Hello,

We rent robot cells to small machine shops and need a new arm for them: a floor-mounted, six-axis, long-reach industrial arm, 300 a year. Each one moves to a new customer every few months and is driven by people who learned it that week.

It must carry 4 kg with 1,465 mm from shoulder axis to tool face. The three main axes should do at least 120°/s and the wrist axes 180°/s, returning to a taught point within ±0.1 mm. The base must swing 145° each way and the elbow 120° each way. The last 500 mm of the arm has to pass a 220 mm square hatch, with none of the arm's own cables outside it there. Grippers need 24 V, 2 A and six signals within 250 mm of the tool face.

Expect abuse. An emergency stop puts 5 g on the payload, and people push the wrist sideways with 250 N. Sooner or later each main axis runs into its end of travel at full speed, fully loaded, and must work afterwards. Coolant and swarf fly about, at 5 to 40 °C. If power fails, no axis may drop. A fitter must be able to free one axis at a time with the motor power off, and set the zero positions again with hand tools. The arm must still know its position after a month unplugged.

Our floor plates have four M12 anchors on a 250 mm square. The fixed base, without cable plugs, must stay within 400 mm square, and the arm under 65 kg. Tools fit ISO 9409-1-50-4-M6. Our cabinets feed 2,150 W of motors at 220 V three-phase, with 48, 24 and 5 V DC, through two Han 10B plugs.

We assume you have the usual robot builder's resources: machining, sheet metal, welding, printing and paint in reach, with foundries, die casters, forges, moulders, extruders, heat treaters and the drive catalogues behind them.

Regards,
Fleet engineering

# The design

**What full stretch asks of the shoulder**

I start with the arm level and straight. The payload asks 4 × 9.81 × 1.465 = 57 N m of the shoulder. The arm's own weight adds about 143 N m by my estimate, so the shoulder holds 200 N m and the elbow 68 N m. In the 5 g stop the payload weighs 196 N: the shoulder sees 196 × 1.465 + 143 = 430 N m and the elbow 196 × 0.745 + 39 = 185 N m, before the arm's own inertia. A sideways push of 250 N at the wrist centre asks 250 × 1.36 = 340 N m of the waist.

Play matters as much as torque. One arc minute at the shoulder is 0.43 mm at the tool, four times the repeatability allowed. That rules out ordinary planetary gears, so every axis gets a strain-wave reducer with its own crossed roller bearing.

A size 25 unit bears 140 N m on average, too little for the shoulder and ample for the elbow. Waist and shoulder take size 32, 120:1, good for 281 N m on average and 459 N m in starts and stops. With the flexspline held the true ratio is 121, so 3,000 rpm gives 148°/s. A 750 W motor gives 215 N m rated, with peaks of 450 N m at the shoulder and 350 at the waist. The elbow has 400 W through 100:1: 95 N m rated, 200 peak, 178°/s. Roll and pitch have 100 W each through 80:1, at 222°/s. The pitch peak is 52 N m, where the 5 g payload asks 196 × 0.105 = 21. The flange has 50 W through 100:1, at 352°/s. Together that is exactly 2,150 W.

**Tubes between castings**

The shoulder has only 15 N m of rated torque in hand, so link mass decides the construction. Links cast in one piece would need about 6 mm of wall in sand. Drawn 6061 tube lets me use Ø100 × 4 for the upper arm and Ø70 × 3 for the forearm. That saves about 0.7 and 0.5 kg, or 7 N m at the shoulder, half my margin. The tubes slip over 12 mm spigots on A356 castings, and at the wrist end on a turned 6061 ring, and are TIG welded.

The forearm is 640 mm to the wrist centre and the upper arm 720. A forked elbow would keep both in one plane, but its cheeks would straddle 186 mm of motor and reducer. The crossed roller bearing can carry the forearm from one side, so the upper arm stands 135 mm behind the forearm's plane. The price is some torsion: about 13 kg × 9.81 × 0.135 = 17 N m.

At 300 a year the larger hollow housings and hubs are sand cast in A356 and, apart from the covers, heat treated to T6. Die casting could not draw their cored rooms, and its trapped gas suits neither welding nor T6. Sand asks for draft, 6 mm drum walls and 2.5 mm of stock in cored bores. The pedestal never moves, so it can be grey iron, with 5 mm walls. Motor housings, adapters and output flanges are turned from 6061 bar. The tool flange is nickel-plated C45, because customers will change tools on its threads.

**Cables through the joints**

Four joints are hollow. Frameless motors sit on bored shafts, and a fixed stainless tube keeps the harness off each spinning shaft. The harness is 14 mm thick through the waist's 20 mm bore and 9 mm through the roll joint's 12 mm bore. Its ETFE cores are rated ±360° a metre. The worst twist is at the pitch joint: 115° over 0.55 m, or 209° a metre.

The elbow gets a complete bought servo with a solid shaft, which changes as one unit. The harness therefore crosses that joint outside, in a Ø21 conduit. The conduit's flange ends 122 mm from the elbow axis, which leaves 745 − 122 = 623 mm of clean arm. The gripper socket sits on the roll sleeve, 193 mm behind the tool face. The gripper's own lead does run outside from there.

**Running into the ends**

The three main axes have steel dogs and polyurethane buffers. At full stretch I estimate an inertia near 25 kg m², so ½ × 25 × 2.58² = 83 J, and the waist rotor adds about 41 J. A waist strip of 18 × 11 × 60 mm at 12 J/cm³ takes about 140 J.

Two such strips at 83.5 mm radius fill 82° of arc. Even at the 145° you ask for, a stop 2° further on leaves only 66°, so a fixed dog between fixed buffers will not go in. I let the dog slide between its two buffers in a track that turns with the arm, and a lug on the base drives it. That gives ±165° of use and contact at 167°.

The shoulder strip, 15 × 26 × 70 mm at 9 J/cm³, takes about 245 J. I estimate 211 J arriving, 124 from the speed and 87 from the weight that sinks meanwhile, or 201 after gear losses. That squeezes the strip by 32.5 mm. If its force rises evenly, the arm sees 2 × 211 × 71.5 / 32.5 = 930 N m. That puts 33 MPa in the upper tube, which its softened welds can bear. It also puts up to roughly 350 N m through the elbow gear, well over the 204 it bears in normal starts and stops, but under the 369 that catalogues allow such a gear in a rare crash. A 58 mm strip would leave ±100° of swing, but it would take 200 J where 197 arrive, and put about 375 N m through that gear. So the shoulder swings ±90°, down to level on both sides; you set no figure for it. One fault stays open. A squeeze of 32.5 mm is 26° of swing, so after contact at 92° a straight arm would stop 28° below level, its tool face 1,465 × sin 28° = 688 mm under the shoulder axis. The floor lies only 448 mm under it, so the tool strikes the floor first. Before release the stop must catch the arm about 15° sooner, which leaves about ±75°. The elbow strip, 15 × 15 × 25 mm, takes about 50 J; what arrives there is still to be worked out. The wrist axes have software limits only.

**Building and looking after it**

Each hollow motor is built on the bench. Motor and reducer then go into their link from the output side, under one ring of long screws, and the next link goes on. The harness is drawn through each joint as it is closed.

The pedestal's back carries both sockets, six guarded brake-release buttons and the encoders' backup cell on one plate, which comes out 200 mm on a service loop. Each joint's seam has a pair of Ø3 flutes, in which one pin sets the zero.

**Check against the brief**

- Reach: met, 720 + 640 + 105 = 1,465 mm.
- Payload: not yet shown. 200 N m held against 215 rated leaves 7%, and 143 of the 200 is my estimate. A gripper with its weight far forward uses that up. The links must be weighed, and if they ask over 158 N m the shoulder needs a stronger motor.
- Speed: met, 148°/s at the slowest main axis against 120, and 222°/s at the slowest wrist axis against 180.
- Swing: met, ±165° at the base against 145, and ±135° at the elbow against 120.
- ±0.1 mm: to be tested.
- Hatch: met, the wrist is 178 mm wide against 220. No arm cable is outside there.
- Gripper supply: met, 193 mm from the tool face against 250.
- 5 g stop and 250 N push: to be tested, with a stronger elbow brake. The peak torques cover both loads as worked above, but with the arm's own inertia 5 g at full stretch would ask 25 × 49 / 1.465 = 836 N m of waist or shoulder. Neither the motors' peak nor the brakes' 605 N m can stop the stretched arm that hard, and the gears there bear 459 in normal starts and stops and, by catalogue, 892 in a rare emergency. Castings, screws and the bearings' tilting load are unproven. The elbow brake holds 1.5 × 101 = 151 N m against 185, so it slips in a 5 g stop; it needs over 1.8 N m, and more for the forearm's inertia.
- End-of-travel crashes: not met at the shoulder with the arm straight, because the tool strikes the floor before the buffer has stopped it. Once that is cured, to be tested, with the shoulder and elbow buffers, the elbow gear (about 350 N m of the 369 allowed) and the elbow dog's screws as the doubtful points.
- Coolant, swarf and temperature: to be tested. The waist has a V-ring on a stainless track, but the joints above it have open seams of 0.5 to 1 mm in front of their sealed bearings, and the elbow's stop groove can collect swarf, so it needs a cover.
- Power failure: met. The brakes hold 605 N m at the shoulder against 200, 151 at the elbow against 68, and 32 at roll and pitch, where the payload asks 4.
- Freeing one axis: met, while the cabinet's 24 V is on. A freed shoulder or elbow sinks, so the arm must be propped first.
- Zeroing with hand tools: met, with a Ø3 pin at each of the six seams.
- A month unplugged: to be tested.
- Anchors and tool face: met, 250 mm square and ISO 9409-1-50-4-M6.
- Base size: met, the sockets reach furthest, 173 mm behind the axis against 200.
- Mass: met. My sum of the parts comes to about 58 kg against 65, and the specification carries that figure. I will weigh the first arm.
- Supply: met, 2,150 W through two Han 10B sockets.

The elbow conduit remains the easiest thing to tear off, and still needs a guard. It is held by two glands, and to replace it the harness must be drawn back out of it. Reducer and small brake sizes must be confirmed with their suppliers before the seats are cut.

design.py (build123d, millimetres) builds the pieces and their assembly, and ends with product, the parts list, where each made piece names the folder of its shop programs. Its other words: bodies: what moves as one, the first standing still; joins: how the copies of a body hold; joints: a tree, each at 0 in the pose drawn; couples: gears, screws, belts and cables; cables: drawn only; order: each copy with the way it comes from, and how far; show: about six seconds of the product at work; stands: false if it is held, hung or bolted down; mounted: what a wall, door or bench holds; yearly: how many are made in a year; spec: the ratings, loads, sizes and flows of such a product; drives: what moves each axis; tools: tool points with their payload; unit: two parts of one bought reducer or screw. Part 1 of 4:

FILE: design.py
"""Six-axis long-reach arm with tube links: 1,465 reach, 4 kg payload, a strain-wave drive on each axis."""

import math
from functools import cache
from typing import NamedTuple

from build123d import *


# ---------------------------------------------------------------- axes
SHOULDER_Z = 448
UPPER_ARM = 720
UPPER_ARM_OFFSET = 135  # the upper arm runs behind the plane of waist axis and forearm
FOREARM = 640
WRIST = 105  # wrist centre to tool face
POSE = {"waist": 5, "shoulder": 21.5, "elbow": -76.5, "roll": 0, "pitch": 32, "flange": 0}  # from upright and straight
LIMIT = {"waist": 165, "shoulder": 90, "elbow": 135, "roll": 170, "pitch": 115, "flange": 360}
PAYLOAD = 4  # kg

# ---------------------------------------------------------------- fits and fasteners
# The screws of drives and links are class 12.9 and set with medium threadlocker; output faces and cover rims get flange sealant. Neither film is drawn
FIT = 0.04  # off a spigot that centres in an H7 seat
CASE_FIT, RIM_FIT = 0.12, 0.2  # the same off a motor case, and off a spigot over 200 across
CASE_RELIEF = 0.3  # off a large motor's case where its stator swells it, so that it passes its seat
SLIP = 0.02  # off a shaft under a keyed hub
TIGHT = 0.01  # k5 journals
SHRINK_FIT = 0.0015  # of a stator's diameter: its housing goes on at 150 C, and still grips at 120
TUBE_PLAY = 0.3  # off a spigot in a drawn tube
LEAD = 0.5  # lead-in chamfer
BREAK = 0.3
CAST_BREAK = 0.5  # where a cut face meets the cast skin within reach of a hand
STOCK = 2.5  # machining stock a side in cored holes
DRAFT = 1.5
SQUEEZE, GROMMET_SQUEEZE = 1.03, 1.055  # rubber over the size of its seat: a thin sleeve, a thick grommet
LIP_GRIP, SEAL_GRIP = 0.4, 0.2  # a lip seal under its shaft, and over its seat
SEAM = 1  # between links that turn on each other
PITCH = {2.5: 0.45, 3: 0.5, 4: 0.7, 5: 0.8, 6: 1, 8: 1.25, 10: 1.5, 20: 1.5}
CLEARANCE = {2.5: 2.9, 3: 3.4, 4: 4.5, 5: 5.5, 6: 6.6, 8: 9}
COUNTERBORE = {2.5: 5, 3: 6, 4: 8, 5: 10, 6: 11, 8: 14}
CAP_HEAD = {2.5: (4.5, 2), 3: (5.5, 2.5), 4: (7, 3), 5: (8.5, 4), 6: (10, 5), 8: (13, 6)}  # ISO 4762: head, key
BUTTON_HEAD = {3: (5.7, 1.65, 2), 4: (7.6, 2.2, 2.5)}  # ISO 7380: head, height, key
COUNTERSUNK_HEAD = 2.24  # ISO 10642, times the thread
LUG_T, LUG_REACH = 1, 2  # earth lugs: thickness, and the barrel's distance in threads
MARK_D, MARK_L = 3, 5  # zero marks: with an axis at 0, one pin lies in the flutes on both sides of its seam
TRACK_CORNER, DOG_PLAY = 4, 0.5  # end stops


class Round(float):
    """A radius at a corner of a section, where a plain number is a chamfer."""


class Seat(NamedTuple):
    """A round recess, bored from a face."""

    face: Plane
    d: float
    depth: float
    lead: float = LEAD


class Spigot(NamedTuple):
    """A round step, left standing in a face that is `outer` across."""

    face: Plane
    d: float
    depth: float
    outer: float
    lead: float = LEAD


class Rim(NamedTuple):
    """The broken edge round the face of a drum or boss."""

    face: Plane
    d: float
    lead: float = CAST_BREAK


class Holes(NamedTuple):
    """Like holes in a face: drilled, tapped, reamed or countersunk; `sink` is the depth of a counterbore, and `lead` a chamfer at the mouth."""

    face: Plane
    spots: list
    d: float
    depth: float
    kind: str = "drilled"
    sink_d: float = 0
    sink: float = 0
    lead: float = 0


class Track(NamedTuple):
    """A groove along an arc between two radii, `half` degrees to each side of its middle."""

    face: Plane
    inner: float
    outer: float
    depth: float
    middle: float
    half: float
    corner: float = TRACK_CORNER


class Stop(NamedTuple):
    """An end stop: a steel dog on a circle of radius r, with a polyurethane buffer for each end of the swing."""

    r: float
    dog: float  # half its angle
    free: float  # how far the axis turns before it touches
    buffer: float  # length; half of it is stroke
    strip: tuple  # its section, radial and axial, in an open groove or a track of twice that area
    shore: int = 95  # hardness A; over the stroke a cm3 takes 9 J at 95, and 12 at 98

    @property
    def span(self):
        return math.degrees(self.buffer / self.r)

    @property
    def half(self):
        """Of the track in which dog and buffers lie."""
        return self.dog + self.free + self.span


class Plug(NamedTuple):
    """A keyed plug with a latch; wide and high are those of its socket."""

    wide: float
    high: float
    rating: str


def top(z):
    return Plane((0, 0, z), x_dir=(1, 0, 0), z_dir=(0, 0, 1))


def under(z):
    return Plane((0, 0, z), x_dir=(1, 0, 0), z_dir=(0, 0, -1))


def front(y, z=0):
    return Plane((0, y, z), x_dir=(1, 0, 0), z_dir=(0, -1, 0))


def rear(y, z=0):
    return Plane((0, y, z), x_dir=(1, 0, 0), z_dir=(0, 1, 0))


def polar(radius, angle):
    return radius * math.cos(math.radians(angle)), radius * math.sin(math.radians(angle))


def ring(circle, count, phase=0):
    return [polar(circle / 2, phase + 360 * k / count) for k in range(count)]


def corners(wide, high):
    return [(x * wide / 2, y * high / 2) for x, y in ((1, 1), (-1, 1), (-1, -1), (1, -1))]


def tapped(face, spots, m, depth, lead=0):
    return Holes(face, spots, m, depth, "tapped", lead=lead)


def clear(face, spots, m, depth, sink=0, lead=0):
    return Holes(face, spots, CLEARANCE[m], depth, "drilled", COUNTERBORE[m] if sink else 0, sink, lead)


def zero_mark(face, d, angle, length=MARK_L):
    return Holes(face, [polar(d / 2, angle)], MARK_D, length)


def tap_drill(holes):
    """Diameter and depth of the hole under a thread."""
    return holes.d - PITCH[holes.d], holes.depth + 2 * PITCH[holes.d]


# ---------------------------------------------------------------- harness
# Single ETFE torsion cores for 300 V and 360 degrees a metre, without jackets, loose in one sleeve of tinned copper braid. Only the data pairs have screens of their own.
CORE = {0.14: 0.95, 0.34: 1.25, 0.75: 1.7, 1: 1.9}  # diameter over the insulation, by mm2
DATA_PAIR, PACKING, SLEEVING = 2.8, 0.7, 0.5
PAIR = (CORE[0.14],) * 2  # of a brake, a thermal protector, an encoder's supply or its backup
ENCODER_CORES = (DATA_PAIR, *PAIR, *PAIR)
TOOL_CORES = (CORE[0.34],) * 2 + 3 * PAIR


def winding_cores(mm2, earthed=True):
    """Three phases, earth, and the thermal protector's pair."""
    return (CORE[mm2],) * (3 + earthed) + PAIR


def bundle(cores, sleeve=0):
    """The diameter that those cores lay up to, to the next half millimetre."""
    return math.ceil(2 * (math.sqrt(sum(d * d for d in cores) / PACKING) + sleeve)) / 2


LARGE_WINDING, SERVO_WINDING, SMALL_WINDING, FLAT_WINDING = winding_cores(1), winding_cores(0.75), winding_cores(0.34), winding_cores(0.34, False)
LARGE_CORES, SERVO_CORES, SMALL_CORES, FLAT_CORES = (winding + PAIR + ENCODER_CORES for winding in (LARGE_WINDING, SERVO_WINDING, SMALL_WINDING, FLAT_WINDING))
CARRIER_CORES = FLAT_CORES + SMALL_CORES
ROLL_CORES = CARRIER_CORES + TOOL_CORES
FORE_CORES = ROLL_CORES + SMALL_CORES
UPPER_CORES = FORE_CORES + SERVO_CORES
WAIST_CORES = UPPER_CORES + LARGE_CORES
CARRIER_HARNESS_D, ROLL_HARNESS_D, FORE_HARNESS_D, UPPER_HARNESS_D, HARNESS_D, BASE_HARNESS_D = (
    bundle(cores, SLEEVING) for cores in (CARRIER_CORES, ROLL_CORES, FORE_CORES, UPPER_CORES, WAIST_CORES, WAIST_CORES + LARGE_CORES))
PAIR_D, ENCODER_LEAD, FLAT_LEAD = bundle(PAIR), bundle(ENCODER_CORES), bundle(FLAT_CORES)


# ---------------------------------------------------------------- reducers
class Reducer(NamedTuple):
    """A hat-type strain-wave unit with its crossed roller bearing. Its brim lies on z = 0, its output faces +z."""

    name: str
    size: int
    ratio: int
    d: float
    high: float
    brim: float
    pilot: float  # the recess in the brim
    cord: float  # of the O-ring, in a groove of its own outside that pilot
    m: float
    circle: float
    screws: int
    screw_l: float
    out_d: float
    out_h: float
    out_circle: float
    out_screws: int
    mesh: float  # pitch circle of the teeth
    race: float  # pitch circle of the rollers
    flange: float  # thickness of the motor's flange under the brim
    grams: tuple  # flexspline, outer ring, circular spline, wave generator

    @property
    def ring_top(self):
        return self.high - self.out_h - 1

    @property
    def o_ring(self):
        return self.pilot + 2

    @property
    def spots(self):
        return ring(self.circle, self.screws, 180 / self.screws)

    @property
    def out_spots(self):
        return ring(self.out_circle, self.out_screws, 180 / self.out_screws)

    @property
    def clamp_holes(self):
        return clear(top(self.ring_top), self.spots, self.m, self.ring_top)

    @property
    def flange_holes(self):
        return clear(top(0), self.spots, self.m, self.flange)

    @property
    def out_holes(self):
        return tapped(top(self.high), self.out_spots, self.m, min(self.out_h + 1, 2.5 * self.m))

    def threads_in(self, face):
        """The tapped holes of the link that carries the unit."""
        return tapped(face, self.spots, self.m, self.screw_l - self.ring_top - self.flange + 2 * PITCH[self.m])


SIZE_32 = Reducer("Large", 32, 120, d=142, high=42, brim=4.5, pilot=116, cord=1.5, m=5, circle=132, screws=12, screw_l=45,
                  out_d=110, out_h=14, out_circle=100, out_screws=16, mesh=82, race=112, flange=8, grams=(280, 1050, 1250, 380))
SIZE_25 = Reducer("Elbow", 25, 100, d=110, high=34, brim=4.5, pilot=88, cord=1.5, m=4, circle=102, screws=12, screw_l=40,
                  out_d=85, out_h=10, out_circle=77, out_screws=16, mesh=64, race=86, flange=8, grams=(130, 500, 620, 190))
SIZE_17 = Reducer("Pitch", 17, 80, d=80, high=26.5, brim=4.5, pilot=64, cord=1, m=3, circle=74, screws=12, screw_l=25,
                  out_d=60, out_h=10, out_circle=54, out_screws=12, mesh=44, race=60, flange=4, grams=(55, 200, 245, 70))
SIZE_14 = Reducer("Roll", 14, 80, d=70, high=23.5, brim=4.5, pilot=52, cord=1, m=3, circle=64, screws=8, screw_l=30,
                  out_d=50, out_h=7, out_circle=44, out_screws=8, mesh=36, race=50, flange=4, grams=(50, 175, 140, 45))
FLAT_14 = SIZE_14._replace(name="Flange", ratio=100, high=17.5, out_d=49, out_h=6.5, out_circle=43, race=48, screw_l=20, grams=(80, 90, 72, 45))
PILOT_H = 3  # of the spigot that centres a reducer on its motor
CUP_WALL = 0.8  # flexspline with its teeth


class Output(NamedTuple):
    """A flange on a reducer's output. It shuts the grease in, and takes the link's screws on a wider circle, between its own."""

    reducer: Reducer
    d: float
    thick: float
    recess: float  # centres it on the reducer
    screw_l: float
    sink: float
    circle: float
    link_screw_l: float
    grip: float  # of the link under those screws' heads

    @property
    def face(self):
        return top(self.reducer.high + self.thick)

    @property
    def spots(self):
        return ring(self.circle, self.reducer.out_screws)

    @property
    def holes(self):
        return clear(self.face, self.reducer.out_spots, self.reducer.m, self.thick, self.sink)

    @property
    def threads(self):
        return tapped(self.face, self.spots, self.reducer.m, self.link_screw_l - self.grip + 2 * PITCH[self.reducer.m])

    def holes_in(self, face, wall):
        """The counterbored holes of the link."""
        return clear(face, self.spots, self.reducer.m, wall, wall - self.grip, BREAK)


ELBOW_OUTPUT = Output(SIZE_25, d=96, thick=12, recess=3, screw_l=16, sink=4.5, circle=86, link_screw_l=12, grip=5)
PITCH_OUTPUT = Output(SIZE_17, d=70, thick=8, recess=2, screw_l=10, sink=3.5, circle=62, link_screw_l=16, grip=11.5)
ELBOW_OUTPUT_POCKET, PITCH_OUTPUT_SPIGOT = (62, 8), (26, 2)  # diameter and depth


# ---------------------------------------------------------------- hollow servo motors
class Motor(NamedTuple):
    """A frameless AC servo on a hollow shaft, with brake and encoder. It hangs from z = 0 toward -z.
    The rear bearing is held both ways by both rings, and takes the wave generator's thrust; the front one floats on a wave washer."""

    name: str
    watts: int
    case: float
    stator: float
    air_gap: float  # bore of the stator
    stack: float
    coil: float  # how far the winding stands out of the stack
    bearing: tuple  # number, bore, outside, width
    washer: tuple  # the wave washer's strip, and its height when free
    seal: tuple  # outside, width
    rotor_seat: float
    collar: float
    hub: float  # the shaft under wave generator, brake and encoder
    hub_z: float  # where the wave generator begins
    hollow: float
    key: tuple  # side, length
    clip: tuple  # flat-wire ring SW on the shaft: groove, thickness, outside
    bore_clip: tuple  # flat-wire ring SB in the end shield: groove, thickness, inside
    web: float  # of the end shield, behind the rear bearing
    shield_screw: tuple  # circle, thread, length
    shield_sink: float  # where the brake covers these screws
    brake_d: float
    brake_l: float
    disc: float  # the brake's friction disc
    pilot: float  # centres the brake in the end shield; the encoder's room is as wide
    brake_screw: tuple  # circle, thread, length
    winding: tuple  # its cores
    lead_d: float  # their way through the end shield
    lead_r: float
    notch: tuple  # in the rim of brake and encoder, for the leads: width, radius of its floor
    well: float  # a pocket in the end shield, in which the cores cross to that notch and the earth screw lies
    plug: Plug  # of winding, brake and earth
    tube: tuple  # guard tube: outside, wall
    tube_bush: tuple  # outside, length: guides the tube's end in the link that turns
    tip_seal: tuple  # outside, width: shuts the reducer's grease in on the output side
    tip: float  # where that seal begins

    @property
    def wall(self):
        return FRONT_WEB + WAVE_WASHER + self.bearing[3]

    @property
    def stack_z(self):
        return -(self.wall + COIL_AIR + self.coil)

    @property
    def shield_z(self):
        return self.stack_z - self.stack - self.coil - COIL_AIR - 0.5

    @property
    def bearing_z(self):
        """Inner face of the rear bearing."""
        return self.shield_z - 3.5

    @property
    def back(self):
        return self.shield_z - SHIELD_SPIGOT

    @property
    def brake_z(self):
        return self.bearing_z - self.bearing[3] - self.web

    @property
    def shield(self):
        return self.back - self.brake_z

    @property
    def encoder_z(self):
        return self.brake_z - self.brake_l

    @property
    def ring_z(self):
        """The code ring's face that is read; its other face bears on the brake's hub."""
        return self.encoder_z - RING_GAP - RING_T

    @property
    def end(self):
        return self.encoder_z - ENCODER_L

    @property
    def hub_top(self):
        return self.tip - 6

    @property
    def leads(self):
        """The diameters of the leads of winding, brake and encoder."""
        return bundle(self.winding), PAIR_D, ENCODER_LEAD

    @property
    def bush_z(self):
        return self.tip + self.tip_seal[1]

    @property
    def tube_way(self):
        return self.tube[0] + 1

    @property
    def tube_bore(self):
        return self.tube[0] - 2 * self.tube[1]

    @property
    def tube_ends(self):
        return self.end + ENCODER_WALL - TUBE_SEAT, self.bush_z + self.tube_bush[1] - TUBE_LIP - 0.5

    @property
    def key_heights(self):
        return (self.hub_z + self.hub_top) / 2, self.brake_z - self.brake_l / 2

    @property
    def well_z(self):
        return self.brake_z + self.well

    @property
    def well_track(self):
        return Track(under(self.brake_z), self.lead_r - self.lead_d / 2 - LEAD, self.case / 2 + TRACK_CORNER + LEAD, self.well, -90, WELL_HALF)

    @property
    def sockets(self):
        """Of the motor's plug and the encoder's, on the encoder's back."""
        return [Rot(0, 0, angle) * Pos(0, self.brake_d / 2 - SOCKET_INSET, self.end) * Rot(0, 180, 0) for angle in (0, 120)]

    @property
    def shield_threads(self):
        circle, m, length = self.shield_screw
        return tapped(under(self.back), ring(circle, 4, 45), m, length - self.shield + self.shield_sink + 2 * PITCH[m])

    @property
    def shield_holes(self):
        circle, m, _ = self.shield_screw
        return clear(under(self.brake_z), ring(circle, 4, 45), m, self.shield, self.shield_sink)

    @property
    def earth_screw(self):
        return self.shield_screw[1], 2 * self.shield_screw[1]

    @property
    def earth_barrel(self):
        """Where the lug's barrel stands: beside the winding's lead, in line with the notch."""
        return -self.notch[0] / 3, self.shield_screw[0] / 2

    @property
    def earth_thread(self):
        (x, r), m = self.earth_barrel, self.shield_screw[1]
        return tapped(under(self.well_z), [polar(r, math.degrees((x - LUG_REACH * m) / r) - 90)], m, self.shield - self.well + 2 * PITCH[m])

    @property
    def brake_threads(self):
        circle, m, length = self.brake_screw
        return tapped(under(self.brake_z), ring(circle, 3, 90), m, length - self.brake_l - ENCODER_L + 2 * PITCH[m])

    @property
    def brake_holes(self):
        circle, m, _ = self.brake_screw
        return clear(under(self.end), ring(circle, 3, 90), m, self.brake_l + ENCODER_L)

    @property
    def lead_hole(self):
        return Holes(under(self.well_z), [(0, -self.lead_r)], self.lead_d, self.shield_z - self.well_z)


LARGE_PLUG, SMALL_PLUG = Plug(18, 10, "8 poles, 300 V 9 A"), Plug(14.5, 9.5, "8 poles, 250 V 5 A")
ENCODER_PLUG, FLAT_PLUG = Plug(9, 6, "6 poles, 50 V 1 A"), Plug(15, 8, "14 poles, 60 V 5 A")
SOCKET_WALL, SOCKET_H, SOCKET_INSET, PLUG_L, LATCH = 1, 7, 7.5, 13, 0.6
LARGE = Motor("Large", 750, case=116, stator=100, air_gap=62, stack=36, coil=9, bearing=(6807, 35, 47, 7), washer=(0.4, 3), seal=(42, 4),
              rotor_seat=38, collar=41, hub=32, hub_z=20, hollow=25, key=(3, 10), clip=(30.8, 1.5, 35.4), bore_clip=(48.2, 1.5, 43.6),
              web=4, shield_screw=(108, 4, 20), shield_sink=0, brake_d=96, brake_l=22, disc=73, pilot=73, brake_screw=(84, 4, 40),
              winding=LARGE_WINDING, lead_d=8, lead_r=42, notch=(9, 38), well=0, plug=LARGE_PLUG,
              tube=(22, 1), tube_bush=(25, 6), tip_seal=(42, 4), tip=SIZE_32.high)
SMALL = Motor("Small", 100, case=57, stator=42, air_gap=28, stack=28, coil=4, bearing=(6704, 20, 27, 4), washer=(0.3, 2.2), seal=(26, 4),
              rotor_seat=22, collar=24, hub=18, hub_z=6, hollow=14, key=(2, 6), clip=(17, 1.2, 20.5), bore_clip=(28, 1.2, 24.5),
              web=8, shield_screw=(49, 2.5, 12), shield_sink=5, brake_d=56, brake_l=14, disc=44, pilot=36, brake_screw=(50, 2.5, 30),
              winding=SMALL_WINDING, lead_d=5, lead_r=17.5, notch=(8, 23.5), well=6, plug=SMALL_PLUG,
              tube=(13, 0.5), tube_bush=(16, 5), tip_seal=(24, 3), tip=SIZE_17.high)
KEY_DEPTH = 0.6  # of a key's side, in the shaft
FRONT_WEB, SHIELD_SPIGOT, BRAKE_PILOT_H, WELL_HALF = 2.5, 4.5, 1.5, 28
WAVE_WASHER, WAVE_PRESS = 1.5, 0.2  # room before the front bearing; how far the washer is drawn into its faces
COIL_AIR, STACK_SHOULDER = 2, 1  # from the potted winding to any metal; what the stack stops on
CLIP_PLAY = 0.1  # a groove's width over its ring
ENCODER_L, ENCODER_WALL, RING_T, RING_GAP = 11, 2.5, 3, 1  # the code ring runs that gap from the brake and from its board
TUBE_SEAT, TUBE_LIP, BUSH_PRESS = 6, 1.5, 0.08  # a guard tube's bonded length; the rounded lips over its ends

# ---------------------------------------------------------------- solid servo motors
SERVO_FRAME, SERVO_CORNER = 60, 80  # elbow, 400 W
SERVO_FLANGE, SERVO_BODY, SERVO_BRAKE, SERVO_ENCODER = 8, 80, 34, 26
SERVO_PILOT, SERVO_PILOT_H, SERVO_SHAFT, SERVO_SHAFT_L, SERVO_KEY = 50, 3, 14, 30, 5
SERVO_LEADS = (bundle(SERVO_WINDING + PAIR), ENCODER_LEAD)  # of winding and brake; of the encoder
SERVO_Z = -12  # its face, under the reducer's brim
SERVO_SPOTS = ring(70, 4, 45)
SERVO_HOLES = clear(under(SERVO_Z - SERVO_FLANGE), SERVO_SPOTS, 5, SERVO_FLANGE)
SERVO_THREADS = tapped(under(SERVO_Z), SERVO_SPOTS, 5, 9.5)  # blind, so that no grease gets by
SERVO_SPIGOT = 88  # centres the adapter in the elbow housing
FLAT_D, FLAT_L, FLAT_PILOT, FLAT_PILOT_H, FLAT_SHAFT, FLAT_SHAFT_L, FLAT_KEY = 43, 21.5, 16, 2, 6, 10, 2  # flange, 50 W
FLAT_TAIL_D, FLAT_BRAKE, FLAT_ENCODER = 36, 14, 6
FLAT_Z = 0.5
FLAT_SPOTS = ring(22, 3)
FLAT_HOLES = clear(top(PILOT_H), FLAT_SPOTS, 3, PILOT_H - FLAT_Z)
FLAT_THREADS = tapped(top(FLAT_Z), FLAT_SPOTS, 3, 5)
SERVO_END_THREAD = tapped(top(SERVO_Z + SERVO_SHAFT_L), [(0, 0)], 5, 10)
FLAT_END_THREAD = tapped(top(FLAT_Z + FLAT_SHAFT_L), [(0, 0)], 3, 6)
HUB_END = 3  # a wave generator's wall over the end of a solid shaft

# ---------------------------------------------------------------- pedestal
FOOT, FOOT_H, PAD, PAD_H = 296, 20, 80, 5
PEDESTAL_D, PEDESTAL_TOP_D, PEDESTAL_H = 278, 268.5, 275  # tapered for the mould
PEDESTAL_WALL, PEDESTAL_FLANGE = 5, 10
ANCHOR_HOLES = Holes(under(0), corners(250, 250), 14, FOOT_H)  # M12 anchors
FOOT_DOWELS = Holes(under(0), [(125, -95), (-125, 95)], 8, 12, "reamed")
RIM_SPOTS = ring(226, 12, 15)
PEDESTAL_SEAT = Seat(top(PEDESTAL_H), 208, PEDESTAL_FLANGE + 1, 1)
PEDESTAL_THREADS = tapped(top(PEDESTAL_H), RIM_SPOTS, 6, PEDESTAL_FLANGE + 2)
SHEET = 2
FLOOR_D, FLOOR_ARM, FLOOR_SPAN = 264, 128, 292  # floor plate
FLOOR_SPOTS = ring(282, 4)
FLOOR_THREADS = tapped(under(PAD_H), FLOOR_SPOTS, 4, 8)
FLOOR_HOLES = clear(under(PAD_H - SHEET), FLOOR_SPOTS, 4, SHEET)
# The harness lies in a loop round the floor, from its bend under the waist to a clamp beside the window
WAIST_BEND, HARNESS_LOW = 45, 25
LOOP_R = WAIST_BEND * (1 + math.sqrt(2))
CLAMP_AT, CLAMP_SIZE, CLAMP_SPAN = 120, (44, 16), 32
CLAMP_HOLES = clear(under(PAD_H - SHEET), [polar(LOOP_R + side * CLAMP_SPAN / 2, -CLAMP_AT) for side in (1, -1)], 4, SHEET)
CLAMP_THREADS = tapped(under(PAD_H), CLAMP_HOLES.spots, 4, 10)

# Connector plate at the back, with two Han 10B sockets, a guarded brake release button for each axis and the board
PLATE_W, PLATE_H, PLATE_T, PLATE_R = 110, 212, 4, 10
PLATE_FACE = rear(141, 130)  # the plate's y points down
PLATE_BOSS = (126, 147.5, 242)  # width, reach, top
PLATE_PLAY, PLATE_TRAVEL = 1, 200  # it comes out that far on its leads
WINDOW, FRAME_T, FRAME_RELIEF = (80, 188, 5), 9, 108  # behind its frame the boss is cored to that width
PLATE_SPOTS = [*corners(96, 200), (48, -32), (-48, -32)]
PLATE_THREADS = tapped(PLATE_FACE, PLATE_SPOTS, 4, FRAME_T + 1.5)
PLATE_HOLES = clear(top(PLATE_T), PLATE_SPOTS, 4, PLATE_T)
HAN_FLANGE, HAN_CUTOUT, HAN_SCREWS, HAN_H, HAN_FLANGE_H = (93, 43), (66, 35), (83, 32), 28, 4
HAN_LEVERS, HAN_PIVOTS = (118, 52), (36, 57, 16)  # over the open levers; their pivots: apart, across, height
HAN_Y = (68, 4)  # power, signals
HAN_RELIEF = (92, 106, 3)  # behind the sockets' screws
HAN_THREADS = tapped(top(PLATE_T), [(x, y + at) for at in HAN_Y for x, y in corners(*HAN_SCREWS)], 4, PLATE_T + 1.5)
BOARD_W, BOARD_H, BOARD_T, BOARD_Y, BOARD_HOLE, SPACER = 76, 72, 1.6, -56, 3.2, 15
BOARD_SPOTS = corners(68, 64)
BUTTON_SPOTS = [(x, y) for y in (17, -5) for x in (22, 0, -22)]  # on the board, axes 1 to 6
BUTTON_GUARD, BUTTON_TIP, BUTTON_PINS = (18, 9), 5, 5.08
BUTTON_PIN_HOLES = Holes(top(BOARD_T), [(x, y + side * BUTTON_PINS / 2) for x, y in BUTTON_SPOTS for side in (1, -1)], 1.3, BOARD_T)
BOARD_PLUGS = {"supply": (-20, 29), "backup": (25, 29), "waist backup": (16, 29), **{axis: (x + 8, y - 4) for axis, (x, y) in zip(POSE, BUTTON_SPOTS)}}
CELL_Y, CELL_PINS = -27, 52  # Keystone 2460 holder for an AA cell
CELL_HOLES = Holes(top(BOARD_T), [(-23.25, CELL_Y + 6), (23.25, CELL_Y - 6)], 2.64, BOARD_T)
SPACER_THREADS = tapped(top(PLATE_T), [(x, BOARD_Y - y) for x, y in BOARD_SPOTS], 3, PLATE_T + 1)
PLATE_EARTH = (-20, sum(HAN_Y) / 2)
PLATE_EARTH_THREAD = tapped(top(PLATE_T), [PLATE_EARTH], 4, PLATE_T + 1.5)
BUTTON_HOLES = Holes(top(PLATE_T), [(x, BOARD_Y - y) for x, y in BUTTON_SPOTS], 12.2, PLATE_T)

# ---------------------------------------------------------------- waist
RIM_D, RIM_TOP, RIM_ROUND = 270, 301, 8
EAR_R, EAR_CIRCLE, EAR_ANGLES, EAR_BLEND = 14, 302, (182, 28), 14
WAIST_OUT_Z = 237  # the reducer's output face
WAIST_BRIM_Z = WAIST_OUT_Z - SIZE_32.high
WAIST_SEAT_Z = WAIST_BRIM_Z - SIZE_32.flange
SEAT_WALL = 14  # under a large reducer
BOWL_Z = WAIST_SEAT_Z - SEAT_WALL
BOWL_FLOOR_D, BOWL_MOUTH_D, LEDGE_Z, LEDGE_D, RIM_SPIGOT_H = 152, 182, 281, 212, 6
BOWL_FOOT_D, BOWL_TOP_D = 163, 197  # outside: the wall grows from 8 to 9.5 toward the rim, which feeds it
RIM_SPIGOT = Spigot(under(PEDESTAL_H - RIM_SPIGOT_H), PEDESTAL_SEAT.d - RIM_FIT, RIM_SPIGOT_H, EAR_CIRCLE + 2 * EAR_R)
LUG_TOP = 292.5  # of the stop lug on the ledge
RIM_RECESS = Seat(top(RIM_TOP), LEDGE_D, RIM_TOP - LUG_TOP, 0)
WEAR_SEAT = Seat(top(RIM_TOP), 238, 1.5, 0)  # for the stainless ring on which the waist seal runs; it is bedded in sealant, and lifts out for the screws under it
BOWL_FACE = Seat(top(WAIST_SEAT_Z + STOCK), SIZE_32.d + 4, STOCK, 0)
BOWL_PILOT = Seat(top(WAIST_SEAT_Z), LARGE.case, SEAT_WALL - 1, 1)
BOWL_RELIEF_D = LARGE.case + 4  # cored under the pilot, so that the cutter runs out
BOWL_THREADS = tapped(top(WAIST_SEAT_Z), SIZE_32.spots, SIZE_32.m, SEAT_WALL + 2)
RIM_HOLES = clear(top(RIM_TOP), RIM_SPOTS, 6, RIM_TOP - PEDESTAL_H, 11)
EAR_THREADS = tapped(under(PEDESTAL_H), [polar(EAR_CIRCLE / 2, -a) for a in EAR_ANGLES], 10, 19)  # for the site's bonding strap; the seats stay bare
TABLE_CIRCLE = 198
WASHER_10 = (20, 10.5, 2)  # ISO 7089

TABLE_D, TABLE_Z, TABLE_EDGE, TABLE_CROWN, TABLE_ROUND = 244, RIM_TOP + SEAM, 13, 18, 9
RECESS = 3  # in which a large output flange is centred
HUB_WEB = 12
HUB_RIM_D, HUB_TOP, HUB_RIM = 210, TABLE_Z + RECESS, 11  # waist hub
HUB_FOOT_D, HUB_FOOT_H, HUB_NECK_D, HUB_FLOOR_D, HUB_MOUTH_D = 122, 11, 180, 113, 180
HUB_HOLES = clear(top(WAIST_OUT_Z + HUB_WEB), SIZE_32.out_spots, SIZE_32.m, HUB_WEB)
HUB_THREADS = tapped(top(HUB_TOP), ring(TABLE_CIRCLE, 6), 6, HUB_RIM + 2)
HUB_DOWEL = Holes(top(HUB_TOP), [polar(TABLE_CIRCLE / 2, 30)], 6, 6, "reamed")  # clocks the turret, and shares the torque
RIM_MARK = zero_mark(top(RIM_TOP), TABLE_D, 90)
# A V-ring V-220L (for shafts of 210 to 233, 6.5 high, fitted 8 wide) turns with the turntable, under its skirt, and throws coolant and grit outward
V_RING_SEAT, V_RING_H, V_RING_BODY, V_RING_FITTED, V_RING_ROOM = 216, 6.5, 3.5, 8, 236
V_RING_Z = RIM_TOP + V_RING_FITTED

# Waist stop: the 30 degrees that the axis leaves free hold no buffer, so its dog slides between two, in a track that hub and turret share.
# The dog's tooth hangs through the track's floor, and meets the lug with 10 x 10 of face
WAIST_STOP = Stop(r=83.5, dog=27, free=LIMIT["waist"] + 2, buffer=60, strip=(18, 11), shore=98)
TOOTH_HALF, TOOTH_BLEND = 4.5, 4.5
LUG_HALF = 180 - WAIST_STOP.free - TOOTH_HALF
HUB_TRACK = Track(top(HUB_TOP), 67.5, WAIST_STOP.r + WAIST_STOP.strip[0] / 2, 8, 90, WAIST_STOP.dog + WAIST_STOP.span)
HUB_SLOT = HUB_TRACK._replace(inner=86, outer=102, depth=HUB_TOP - LEDGE_Z, half=WAIST_STOP.dog)  # between two of the turntable's screws
TABLE_TRACK = HUB_TRACK._replace(face=under(HUB_TOP), middle=-HUB_TRACK.middle)
TABLE_SLOT = TABLE_TRACK._replace(inner=HUB_SLOT.inner, outer=HUB_SLOT.outer, half=HUB_SLOT.half)
HUB_BOSS_D, HUB_BOSS_H = 124, 13  # the cast shelf under the track
WAIST_DOG = Track(under(HUB_TOP - HUB_TRACK.depth), HUB_TRACK.inner + DOG_PLAY, HUB_TRACK.outer - DOG_PLAY, 2 * HUB_TRACK.depth - DOG_PLAY, TABLE_TRACK.middle, WAIST_STOP.dog)
WAIST_TOOTH = Track(under(LEDGE_Z + 1.5), HUB_SLOT.inner + DOG_PLAY, HUB_SLOT.outer - DOG_PLAY, WAIST_DOG.face.origin.Z - LEDGE_Z - 1.5, TABLE_TRACK.middle, TOOTH_HALF)

# ---------------------------------------------------------------- turret and shoulder
COLUMN_D, DRUM_D, DRUM_HALF, CAST_WALL, BLEND = 134, 168, 78, 6, 6
SHOULDER_SEAT_Y = 56
SHOULDER_BRIM_Y = SHOULDER_SEAT_Y + SIZE_32.flange
DRUM_MOUTH_D = 132
TABLE_SEAT = Seat(under(TABLE_Z), HUB_RIM_D, RECESS)
TABLE_SCREW_Z = TABLE_Z + 14
TABLE_HOLES = Holes(top(TABLE_SCREW_Z), ring(TABLE_CIRCLE, 6), CLEARANCE[6], TABLE_SCREW_Z - TABLE_Z, "countersunk", 6 * COUNTERSUNK_HEAD)
TABLE_DOWEL = Holes(under(HUB_TOP), [(x, -y) for x, y in HUB_DOWEL.spots], HUB_DOWEL.d, 7, "reamed")
# The harness leaves the turntable along the slope of the hub's cone, in a grommet that lines the whole hole and stands out of both its edges
HARNESS_LEAN, GROMMET_L, GROMMET_MOUTH = 30, 27, 2.5
GROMMET = Pos(0, -73, HUB_TOP - 5.5) * Rot(HARNESS_LEAN, 0, 0)
HARNESS_HOLE = Holes(Plane(GROMMET * Pos(0, 0, GROMMET_L)), [(0, 0)], 20, GROMMET_L)
DRUM_RECESS = Seat(rear(DRUM_HALF, SHOULDER_Z), SIZE_32.d + 4, DRUM_HALF - SHOULDER_SEAT_Y)
DRUM_PILOT = Seat(rear(SHOULDER_SEAT_Y, SHOULDER_Z), LARGE.case, SEAT_WALL + 1, 1)
DRUM_THREADS = tapped(DRUM_PILOT.face, SIZE_32.spots, SIZE_32.m, SEAT_WALL + 2)
TABLE_MARK, DRUM_MARK = zero_mark(under(TABLE_Z), TABLE_D, -90, TABLE_EDGE), zero_mark(DRUM_RECESS.face, DRUM_D, 0)
# Shoulder stop: the dog's foot is keyed into a boss under the drum, and screwed there. Its wall passes the reducer, and its two ears run in a track of the arm's hub
SHOULDER_STOP = Stop(r=71.5, dog=24, free=LIMIT["shoulder"] + 2, buffer=70, strip=(15, 26))
DOG_AT, DOG_BOSS_D, DOG_BOSS_HALF = 90, 208, 38
DOG_POCKET = Track(DRUM_RECESS.face, SIZE_32.circle / 2, 98, DRUM_HALF - SHOULDER_BRIM_Y, DOG_AT, 32, 6)
DOG_SPOTS, DOG_SCREW_L, DOG_GRIP = [polar(87, DOG_AT + side * SHOULDER_STOP.dog) for side in (1, -1)], 20, 6
DOG_THREADS = tapped(rear(SHOULDER_BRIM_Y, SHOULDER_Z), DOG_SPOTS, 8, DOG_SCREW_L - DOG_GRIP + 2 * PITCH[8])
DOG_HOLES = clear(top(DOG_POCKET.depth), DOG_SPOTS, 8, DOG_POCKET.depth, DOG_POCKET.depth - DOG_GRIP)


class Cover(NamedTuple):
    """A cast dome on the end of a drum, with four screws in scallops. Its rim lies on z = 0."""

    d: float
    depth: float
    edge: float
    circle: float
    m: float
    seat: float
    screw_l: float
    phase: float = 45
    wall: float = 4

    @property
    def spots(self):
        return ring(self.circle, 4, self.phase)

    @property
    def holes(self):
        return clear(top(self.seat + 1), self.spots, self.m, self.seat + 1, 1)

    def threads_in(self, face):
        return tapped(face, self.spots, self.m, self.screw_l - self.seat + 2 * PITCH[self.m])


SHOULDER_COVER = Cover(DRUM_D, depth=80, edge=36, circle=156, m=4, seat=12, screw_l=20, phase=50)
SHOULDER_COVER_THREADS = SHOULDER_COVER.threads_in(front(-DRUM_HALF, SHOULDER_Z))
COVER_HARNESS_Z, COVER_NOTCH = 19, 24  # open to the rim, so that the cover comes off past the harness

# ---------------------------------------------------------------- upper arm: z along the tube from the shoulder axis, y from the tube's axis
UPPER_TUBE_D, UPPER_TUBE_WALL, TUBE_SPIGOT = 100, 4, 12
UPPER_TUBE_FROM, UPPER_TUBE_TO = 125, 560  # the welds are dressed flush
UPPER_BORE = 83
ARM_HUB_FRONT = DRUM_HALF + SEAM - UPPER_ARM_OFFSET
ARM_HUB_REAR, ARM_HUB_ROUND = 56, 24
ARM_HUB_OUT_Y = SHOULDER_BRIM_Y + SIZE_32.high - UPPER_ARM_OFFSET
ARM_HUB_BACK_WALL, ARM_HUB_MOUTH_D = 11, 56
ARM_HUB_FLOOR_Y = SHOULDER_BRIM_Y + SIZE_32.ring_top + SIZE_32.m + SEAM - UPPER_ARM_OFFSET  # over the heads of the clamp screws
ARM_HUB_SKIRT = Seat(front(ARM_HUB_FRONT), 2 * SHOULDER_STOP.r + SHOULDER_STOP.strip[0], ARM_HUB_FLOOR_Y - ARM_HUB_FRONT)
ARM_HUB_PILOT = Seat(front(ARM_HUB_FLOOR_Y), SIZE_32.out_d, ARM_HUB_OUT_Y - ARM_HUB_FLOOR_Y)
ARM_HUB_SEAL = Seat(front(ARM_HUB_OUT_Y), *LARGE.tip_seal, BREAK)
ARM_HUB_BUSH = Seat(front(ARM_HUB_OUT_Y + ARM_HUB_SEAL.depth), *LARGE.tube_bush, BREAK)
ARM_HUB_WAY = Holes(front(ARM_HUB_OUT_Y), [(0, 0)], LARGE.tube_way, HUB_WEB + STOCK)
ARM_HUB_RIM = Rim(ARM_HUB_SKIRT.face, DRUM_D)
ARM_HUB_MARK = zero_mark(ARM_HUB_SKIRT.face, DRUM_D, 0)
ARM_HUB_TRACK = Track(ARM_HUB_PILOT.face, 58, ARM_HUB_SKIRT.d / 2, 38, -DOG_AT, SHOULDER_STOP.half, DOG_POCKET.corner)
ARM_HUB_RING_D, ARM_HUB_RING_Y = 84, ARM_HUB_FLOOR_Y + ARM_HUB_TRACK.depth + 8  # the cast ring that holds this track
DOG_FOOT = DOG_POCKET._replace(face=DOG_HOLES.face, inner=SIZE_32.d / 2 + SEAM, outer=DOG_POCKET.outer - 0.1, half=DOG_POCKET.half - 0.05)
DOG_EARS_Z, DOG_EAR = ARM_HUB_FLOOR_Y + UPPER_ARM_OFFSET - SHOULDER_BRIM_Y, 8  # where they begin; the angle of each
DOG_TOP = DOG_EARS_Z + ARM_HUB_TRACK.depth - 2
DOG_TOOTH = Track(top(DOG_TOP), ARM_HUB_TRACK.inner + DOG_PLAY, ARM_HUB_TRACK.outer - DOG_PLAY, DOG_TOP - DOG_FOOT.depth, DOG_AT, SHOULDER_STOP.dog, 1)
DOG_RELIEFS = [  # between its ears, and under them for the reducer
    Track(DOG_TOOTH.face, DOG_FOOT.inner - 22, DOG_FOOT.inner, DOG_TOP - DOG_EARS_Z + LEAD, DOG_AT, SHOULDER_STOP.dog - DOG_EAR, DOG_POCKET.corner),
    Track(under(DOG_FOOT.depth), DOG_FOOT.inner - 22, DOG_FOOT.inner, DOG_EARS_Z - DOG_FOOT.depth, -DOG_AT, DOG_FOOT.half + 2, DOG_POCKET.corner)]
CAP_D = 114  # rear cap
CAP_SEAT = Seat(rear(ARM_HUB_REAR), CAP_D + 1, SHEET, BREAK)
ARM_HUB_HOLES = clear(CAP_SEAT.face, SIZE_32.out_spots, SIZE_32.m, ARM_HUB_REAR - ARM_HUB_OUT_Y, ARM_HUB_REAR - ARM_HUB_OUT_Y - HUB_WEB)
CAP_SPOTS = ring(72, 4, 45)
CAP_THREADS = tapped(rear(ARM_HUB_REAR - SHEET), CAP_SPOTS, 4, ARM_HUB_BACK_WALL)
CAP_HOLES = clear(top(SHEET), CAP_SPOTS, 4, SHEET)
UPPER_SPIGOT_D = UPPER_TUBE_D - 2 * UPPER_TUBE_WALL - TUBE_PLAY
ARM_HUB_SPIGOT = Spigot(top(UPPER_TUBE_FROM + TUBE_SPIGOT), UPPER_SPIGOT_D, TUBE_SPIGOT, UPPER_TUBE_D, 1)

ELBOW_D, NECK_L, COLLAR_T, COLLAR_SPIGOT_H = 124, 77, 10, 4
COLLAR_Z = UPPER_ARM - NECK_L
COLLAR_DOWEL_AT, *COLLAR_SPOTS = ring(112, 8, 90)  # seen from below; the dowel stands behind the conduit
NECK_SEAT = Seat(under(-NECK_L), 90, COLLAR_SPIGOT_H + 1)
HEAD_SPIGOT = Spigot(under(UPPER_TUBE_TO - TUBE_SPIGOT), UPPER_SPIGOT_D, TUBE_SPIGOT, UPPER_TUBE_D, 1)
COLLAR_SPIGOT = Spigot(top(COLLAR_Z + COLLAR_SPIGOT_H), NECK_SEAT.d - FIT, COLLAR_SPIGOT_H, ELBOW_D)
COLLAR_HOLES = clear(under(COLLAR_Z - COLLAR_T - 5), COLLAR_SPOTS, 5, COLLAR_T + 5, 5)
COLLAR_DOWEL = Holes(top(COLLAR_Z), [(0, -COLLAR_DOWEL_AT[1])], 5, 6, "reamed")
NECK_THREADS = tapped(NECK_SEAT.face, COLLAR_SPOTS, 5, 11.5)
NECK_DOWEL = Holes(NECK_SEAT.face, [COLLAR_DOWEL_AT], 5, 7, "reamed")

# Conduit across the elbow
CONDUIT_D, CONDUIT_FLANGE_D, CONDUIT_FLANGE_T, CONDUIT_SPIGOT_D, CONDUIT_SPIGOT_H, GLAND_H = 21, 52, 4, 25, 3, 18
CONDUIT_SPOTS = ring(42, 4, 45)
CONDUIT_HOLES = clear(top(CONDUIT_FLANGE_T), CONDUIT_SPOTS, 3, CONDUIT_FLANGE_T)
GLAND_THREAD = tapped(top(CONDUIT_FLANGE_T), [(0, 0)], 20, CONDUIT_FLANGE_T + CONDUIT_SPIGOT_H + 3)  # M20 x 1.5
UPPER_BOSS = front(-54, UPPER_ARM - 121)
UPPER_BOSS_WAY = Holes(UPPER_BOSS, [(0, 0)], CONDUIT_SPIGOT_D, 18)
UPPER_BOSS_THREADS = tapped(UPPER_BOSS, CONDUIT_SPOTS, 3, 7)

# ---------------------------------------------------------------- forearm: z along the tube from the elbow axis
FORE_TUBE_D, FORE_TUBE_WALL, FORE_BORE = 70, 3, 56
FORE_HUB_FRONT, FORE_HUB_REAR, FORE_HUB_ROUND, FORE_BLEND = -42, 40, 14, 10
ELBOW_OUT_Y = -20
FORE_HUB_FLOOR = ELBOW_OUT_Y - ELBOW_OUTPUT.thick
FORE_TUBE_FROM, FORE_ROOM_Z = 135, 64
FORE_SPIGOT_D = FORE_TUBE_D - 2 * FORE_TUBE_WALL - TUBE_PLAY
FORE_HUB_BORE = Seat(rear(FORE_HUB_REAR), SIZE_25.d + 2 * SEAM, FORE_HUB_REAR - FORE_HUB_FLOOR - RECESS)
FORE_HUB_PILOT = Seat(rear(FORE_HUB_FLOOR + RECESS), ELBOW_OUTPUT.d, RECESS)
FORE_HUB_HOLES = ELBOW_OUTPUT.holes_in(front(FORE_HUB_FRONT), FORE_HUB_FLOOR - FORE_HUB_FRONT)
FORE_HUB_SPIGOT = Spigot(top(FORE_TUBE_FROM + TUBE_SPIGOT), FORE_SPIGOT_D, TUBE_SPIGOT, FORE_TUBE_D, 1)
FORE_BOSS = front(FORE_HUB_FRONT, 96)
FORE_BOSS_RIM = Rim(FORE_BOSS, CONDUIT_FLANGE_D)
FORE_BOSS_WAY = Holes(FORE_BOSS, [(0, 0)], CONDUIT_SPIGOT_D, 19)
FORE_BOSS_THREADS = tapped(FORE_BOSS, CONDUIT_SPOTS, 3, 7)
FORE_HUB_MARK = zero_mark(FORE_HUB_BORE.face, ELBOW_D, 90)
# Elbow stop: the dog is screwed to a pad behind the forearm's root, and reaches into a cast groove of the elbow housing
ELBOW_BUFFER = 15  # square, and as high as the groove is deep
ELBOW_STOP = Stop(r=(ELBOW_D - ELBOW_BUFFER) / 2, dog=6.5, free=LIMIT["elbow"] + 3, buffer=25, strip=(ELBOW_BUFFER, ELBOW_BUFFER))
ELBOW_DOG_D, ELBOW_DOG_T, ELBOW_DOG_Z, ELBOW_DOG_PLAY = 44, 15, 88, 2
FORE_PAD, FORE_PAD_D = rear(FORE_HUB_REAR, ELBOW_DOG_Z), ELBOW_DOG_D + 4
ELBOW_DOG_HOLES = clear(top(ELBOW_DOG_T), ring(30, 4, 45), 6, ELBOW_DOG_T)
FORE_PAD_THREADS = tapped(FORE_PAD, ELBOW_DOG_HOLES.spots, 6, 16)

# Elbow housing: from the crossing of elbow axis and upper tube
ELBOW_BRIM_Y = ELBOW_OUT_Y + SIZE_25.high - UPPER_ARM_OFFSET
ELBOW_FRONT, ELBOW_REAR, NECK_TOP_D = ELBOW_BRIM_Y + SIZE_25.flange, 68, 114
ELBOW_MOUTH_D, ELBOW_FLANGE = 94, 14
ELBOW_NOSE = Spigot(front(ELBOW_FRONT), SIZE_25.d, FORE_HUB_REAR + SEAM - UPPER_ARM_OFFSET - ELBOW_FRONT, ELBOW_D)
ELBOW_PILOT = Seat(front(ELBOW_FRONT), SERVO_SPIGOT, ELBOW_FLANGE, 1)
ELBOW_GROOVE_Y, ELBOW_GROOVE_W = FORE_HUB_REAR + ELBOW_DOG_T / 2 - UPPER_ARM_OFFSET, ELBOW_DOG_T + 2 * ELBOW_DOG_PLAY
ELBOW_MARK = zero_mark(front(ELBOW_FRONT + ELBOW_NOSE.depth), ELBOW_D, -90)
ELBOW_THREADS = SIZE_25.threads_in(front(ELBOW_FRONT))
ELBOW_COVER = Cover(ELBOW_D, depth=18, edge=12, circle=108, m=4, seat=8, screw_l=16)
ELBOW_COVER_THREADS = ELBOW_COVER.threads_in(rear(ELBOW_REAR))

# ---------------------------------------------------------------- wrist: from the wrist centre, z toward the tool
ROLL_OUT_Z = -115  # the roll joint lies in the tube's end
ROLL_BRIM_Z = ROLL_OUT_Z - SIZE_14.high
END_RING_Z, END_RING_L = FOREARM + ROLL_BRIM_Z - SIZE_14.flange, 24  # along the forearm
FORE_TUBE_TO = END_RING_Z - END_RING_L
END_RING_THREADS = SIZE_14.threads_in(top(END_RING_Z))  # deep, because the weld softens the ring
SKIRT_D, SKIRT_PLAY, SKIRT_TAPER = 74, 0.8, 12  # the tube swells by 2 a side over its size 14 reducer
BLOCK, BLOCK_CORNER_D, BLOCK_Z, BLOCK_FLANGE = 72, 93, -60, 8
BLOCK_SPOTS = corners(58, 58)
SMALL_RECESS, SLEEVE_WEB, SLEEVE_BORE = 2, 14, 54
SLEEVE_LOW = END_RING_Z - FOREARM + SEAM / 2
END_RING_MARK, SLEEVE_MARK = zero_mark(top(END_RING_Z), SKIRT_D + 1, 90), zero_mark(under(SLEEVE_LOW), SKIRT_D + 1, -90)
BLOCK_SEAT = Seat(under(BLOCK_Z), 60, RECESS + LEAD)
SLEEVE_HOLES = clear(top(ROLL_OUT_Z + SLEEVE_WEB), SIZE_14.out_spots, SIZE_14.m, SLEEVE_WEB)

BLOCK_HOLES = clear(under(BLOCK_Z - BLOCK_FLANGE), BLOCK_SPOTS, 5, BLOCK_FLANGE)
BLOCK_THREADS = tapped(BLOCK_SEAT.face, BLOCK_SPOTS, 5, 9.5)
PORT_Z = -88
PORT_FACE = Seat(front(-FORE_TUBE_D / 2, PORT_Z), 28, 3, 0)
PORT_THREAD = tapped(PORT_FACE.face.offset(-PORT_FACE.depth), [(0, 0)], 20, 10)  # M20 x 1.5

WRIST_D, CARRIER_FRONT, CARRIER_REAR = 96, -72.5, 62
HEAD_INNER = CARRIER_FRONT - SEAM
PITCH_BRIM_Y = HEAD_INNER + PITCH_OUTPUT.thick + SIZE_17.high
PITCH_SEAT_Y = PITCH_BRIM_Y + SIZE_17.flange
CARRIER_WALL, CARRIER_MOUTH_D = 12, 72
HOOD, HOOD_Z = 42, 27.5  # cast on the head, it shuts in the flange motor's brake and encoder; its square front sweeps chips out
BARREL_D, BARREL_L, KEEL = 64, HOOD + 6, HOOD / 2 + 2  # the drum's waist, in which that hood swings
CARRIER_ROOM_Y, CARRIER_WAY_W, CARRIER_WAY_Z, CARRIER_SLOT = 29, 20, -47, (12, 43, 22)
CARRIER_RECESS = Seat(front(CARRIER_FRONT), SIZE_17.d + 2, PITCH_SEAT_Y - CARRIER_FRONT)
CARRIER_PILOT = Seat(front(PITCH_SEAT_Y), SMALL.case, CARRIER_ROOM_Y - PITCH_SEAT_Y + 1)
CARRIER_THREADS = SIZE_17.threads_in(front(PITCH_SEAT_Y))
CARRIER_GROMMET = Seat(under(BLOCK_Z + BLOCK_SEAT.depth), CARRIER_WAY_W + 2 * STOCK, 7)
CARRIER_MARK = zero_mark(CARRIER_RECESS.face, WRIST_D, 0)
WRIST_COVER = Cover(WRIST_D, depth=26, edge=8, circle=82, m=3, seat=6, screw_l=12)
WRIST_COVER_THREADS = WRIST_COVER.threads_in(rear(CARRIER_REAR))

HEAD_FRONT, HEAD_ROUND, HEAD_WAIST, HEAD_W, HEAD_TOP = -90, 8, 40, 73, 84
NOSE_D, NOSE_TOP, NOSE_ROUND = 75, 91, 2
NOSE_UNDERSIDE = [(0, 50.5), (18, 51), (39, 60.5)]  # bevelled to clear the carrier at the ends of its swing
TOOL_D, TOOL_PLATE, TOOL_BRIM = 63, 11, 1  # its brim shuts the nose over the reducer's screws
FLANGE_OUT_Z = WRIST - TOOL_PLATE
FLANGE_BRIM_Z = FLANGE_OUT_Z - FLAT_14.high
NOSE_SEAT_Z = FLANGE_BRIM_Z - FLAT_14.flange
HEAD_PILOT = Seat(rear(HEAD_INNER), PITCH_OUTPUT_SPIGOT[0], 12)  # and behind the spigot, room for the lead to turn
HEAD_HOLES = PITCH_OUTPUT.holes_in(front(HEAD_FRONT), HEAD_INNER - HEAD_FRONT)
HEAD_MARK = zero_mark(HEAD_PILOT.face, WRIST_D, 0)
HOOD_SWEEP = Seat(rear(BARREL_L / 2), BARREL_D + 3, BARREL_L, 0)
NOSE_SEAT = Seat(top(NOSE_TOP), FLAT_14.d, NOSE_TOP - NOSE_SEAT_Z, BREAK)
NOSE_THREADS = FLAT_14.threads_in(top(NOSE_SEAT_Z))
NOSE_MARK, TOOL_MARK = (zero_mark(top(NOSE_TOP), FLAT_14.d - SEAM / 2, 90, depth) for depth in (MARK_L / 2, TOOL_BRIM))
# The flange motor stands in a blind bore of nose and hood. Its lead passes a window into a pocket under a lid, where it is plugged,
# and goes on down a drilled bore between two of the link's screws
FLAT_BRAKE_Z = FLAT_Z - FLAT_L
FLAT_ENCODER_Z = FLAT_BRAKE_Z - FLAT_BRAKE
NOSE_ROOM = Seat(top(NOSE_SEAT_Z), FLAT_D + 1, NOSE_SEAT_Z - FLANGE_BRIM_Z - FLAT_BRAKE_Z + 0.5)
NOSE_BORE = Seat(top(NOSE_SEAT_Z - NOSE_ROOM.depth), FLAT_TAIL_D + 1, FLAT_BRAKE + FLAT_ENCODER, 0)
POCKET, POCKET_Y, POCKET_Z, POCKET_R = (60, 38), -66.5, 60, 4
NOSE_WINDOW, NOSE_SLOT_Y = (17, 9.5), -29
LID, LID_Y, LID_R = (66, 48), -63, 5
LID_HOLES = clear(top(SHEET), [(x, 20) for x in (26, -26)], 3, SHEET)
LID_THREADS = tapped(top(HEAD_TOP - SHEET), [(x, y + LID_Y) for x, y in LID_HOLES.spots], 3, 7)
CHANNEL_Y, CHANNEL_ANGLE, CHANNEL_L = -81, 15, 64
CHANNEL = Holes(Plane(Rot(0, CHANNEL_ANGLE, 0) * Pos(0, CHANNEL_Y, CHANNEL_L)), [(0, 0)], 8, CHANNEL_L - HEAD_PILOT.d / 4)
# Tool face to ISO 9409-1-50-4-M6
TOOL_CIRCLE, TOOL_PILOT, TOOL_PILOT_DEPTH = 50, 31.5, 6.5
TOOL_THREADS = tapped(top(WRIST), ring(TOOL_CIRCLE, 4, 45), 6, 7.5, BREAK)
TOOL_DOWEL = Holes(top(WRIST), [(TOOL_CIRCLE / 2, 0)], 6, 7, "reamed", lead=BREAK)
TOOL_HOLES = clear(top(WRIST), FLAT_14.out_spots, FLAT_14.m, TOOL_PLATE, 5, BREAK)


# ---------------------------------------------------------------- features
ON = (Align.CENTER, Align.CENTER, Align.MIN)
INTO = (Align.CENTER, Align.CENTER, Align.MAX)


def section(points, plane=Plane.XZ):
    """Half the section of a round body, from its corners: (diameter, height), and a chamfer or a Round."""
    with BuildSketch(plane) as sketch:
        Polygon(*[(d / 2, height) for d, height, *_ in points], align=None)
        for d, height, *edge in points:
            if edge:
                corner = sketch.vertices().sort_by_distance((d / 2, height, 0))[0]
                (fillet if isinstance(edge[0], Round) else chamfer)(corner, edge[0])
    return sketch.sketch


def about_z(points, mode=Mode.ADD):
    revolve(section(points), Axis.Z, mode=mode)


def about_y(points, z=0, mode=Mode.ADD):
    revolve(section(points, Plane.XY.offset(z)), Axis((0, 0, z), (0, 1, 0)), mode=mode)


def turned(outside, inside):
    """Revolves a piece from its two contours, each from the low end to the high one."""
    about_z([*outside, *inside[::-1]])


def annulus(outer, inner, low, high, edge=0, mode=Mode.ADD):
    broken = (edge,) if edge else ()
    about_z([(inner, low, *broken), (outer, low, *broken), (outer, high, *broken), (inner, high, *broken)], mode)


def sector(face, inner, outer, middle, half, corner=0):
    """A piece of a ring, as a sketch."""
    with BuildSketch(face) as sketch:
        with BuildLine():
            low, high = CenterArc((0, 0), inner, middle - half, 2 * half), CenterArc((0, 0), outer, middle - half, 2 * half)
            Line(low @ 0, high @ 0)
            Line(low @ 1, high @ 1)
        make_face()
        if corner:
            fillet(sketch.vertices(), corner)
    return sketch.sketch


def track_outline(t):
    return sector(t.face, t.inner, t.outer, t.middle, t.half, t.corner)


def arc_of(points, middle, half):
    """A piece of a round body about z."""
    with BuildPart(mode=Mode.PRIVATE) as piece:
        revolve(section(points, Plane.XZ.rotated((0, 0, middle - half))), Axis.Z, 2 * half)
    return piece.part


def drawn_slab(y, wide):
    """A slab across y, for a cast groove that widens from the parting at x = 0."""
    flare = wide / 2 + DRUM_D * math.tan(math.radians(DRAFT))
    with BuildPart(mode=Mode.PRIVATE) as slab:
        with BuildSketch(), Locations((0, y)):
            Polygon((0, wide / 2), (-DRUM_D, flare), (-DRUM_D, -flare), (0, -wide / 2), (DRUM_D, -flare), (DRUM_D, flare), align=None)
        extrude(amount=DRUM_D, both=True)
    return slab.part


def machine(*features):
    """Cuts seats, spigots, rims, tracks and holes out of the piece that is being built."""
    for f in features:
        if isinstance(f, Track):
            extrude(track_outline(f), amount=f.depth, dir=-f.face.z_dir, mode=Mode.SUBTRACT)
            continue
        with Locations(f.face):
            if isinstance(f, Seat):
                Cylinder(f.d / 2, f.depth, align=INTO, mode=Mode.SUBTRACT)
                if f.lead:
                    Cone(f.d / 2, f.d / 2 + f.lead, f.lead, align=INTO, mode=Mode.SUBTRACT)
            elif isinstance(f, Spigot):
                with BuildPart(mode=Mode.PRIVATE) as waste:
                    about_z([(f.d - 2 * f.lead, 0), (f.outer + 8, 0), (f.outer + 8, -f.depth), (f.d, -f.depth), (f.d, -f.lead)])
                add(waste.part, mode=Mode.SUBTRACT)
            elif isinstance(f, Rim):
                with BuildPart(mode=Mode.PRIVATE) as waste:
                    about_z([(f.d - 2 * f.lead, 0), (f.d + 2, 0), (f.d + 2, -f.lead - 1)])
                add(waste.part, mode=Mode.SUBTRACT)
            else:
                with Locations(*f.spots):
                    Cylinder(f.d / 2, f.depth, align=INTO, mode=Mode.SUBTRACT)
                    if f.kind == "tapped":
                        Cylinder(tap_drill(f)[0] / 2, tap_drill(f)[1], align=INTO, mode=Mode.SUBTRACT)
                    elif f.kind == "countersunk":
                        with Locations((0, 0, 1 - f.sink_d / 2)):
                            Cone(1, f.sink_d / 2 + 3, f.sink_d / 2 + 2, align=ON, mode=Mode.SUBTRACT)
                    elif f.sink:
                        Cylinder(f.sink_d / 2, f.sink, align=INTO, mode=Mode.SUBTRACT)
                    if f.lead:
                        mouth = (f.sink_d or f.d) / 2
                        Cone(mouth, mouth + f.lead, f.lead, align=INTO, mode=Mode.SUBTRACT)


def blend(builder, radius):
    """Fillets the seam along which the last body met the piece."""
    fillet(builder.edges(Select.NEW), radius)


def border(body, plane):
    """The outline of the body's largest face in that plane."""
    return body.faces().filter_by(lambda face: face.is_coplanar(plane)).sort_by(SortBy.AREA)[-1].outer_wire()
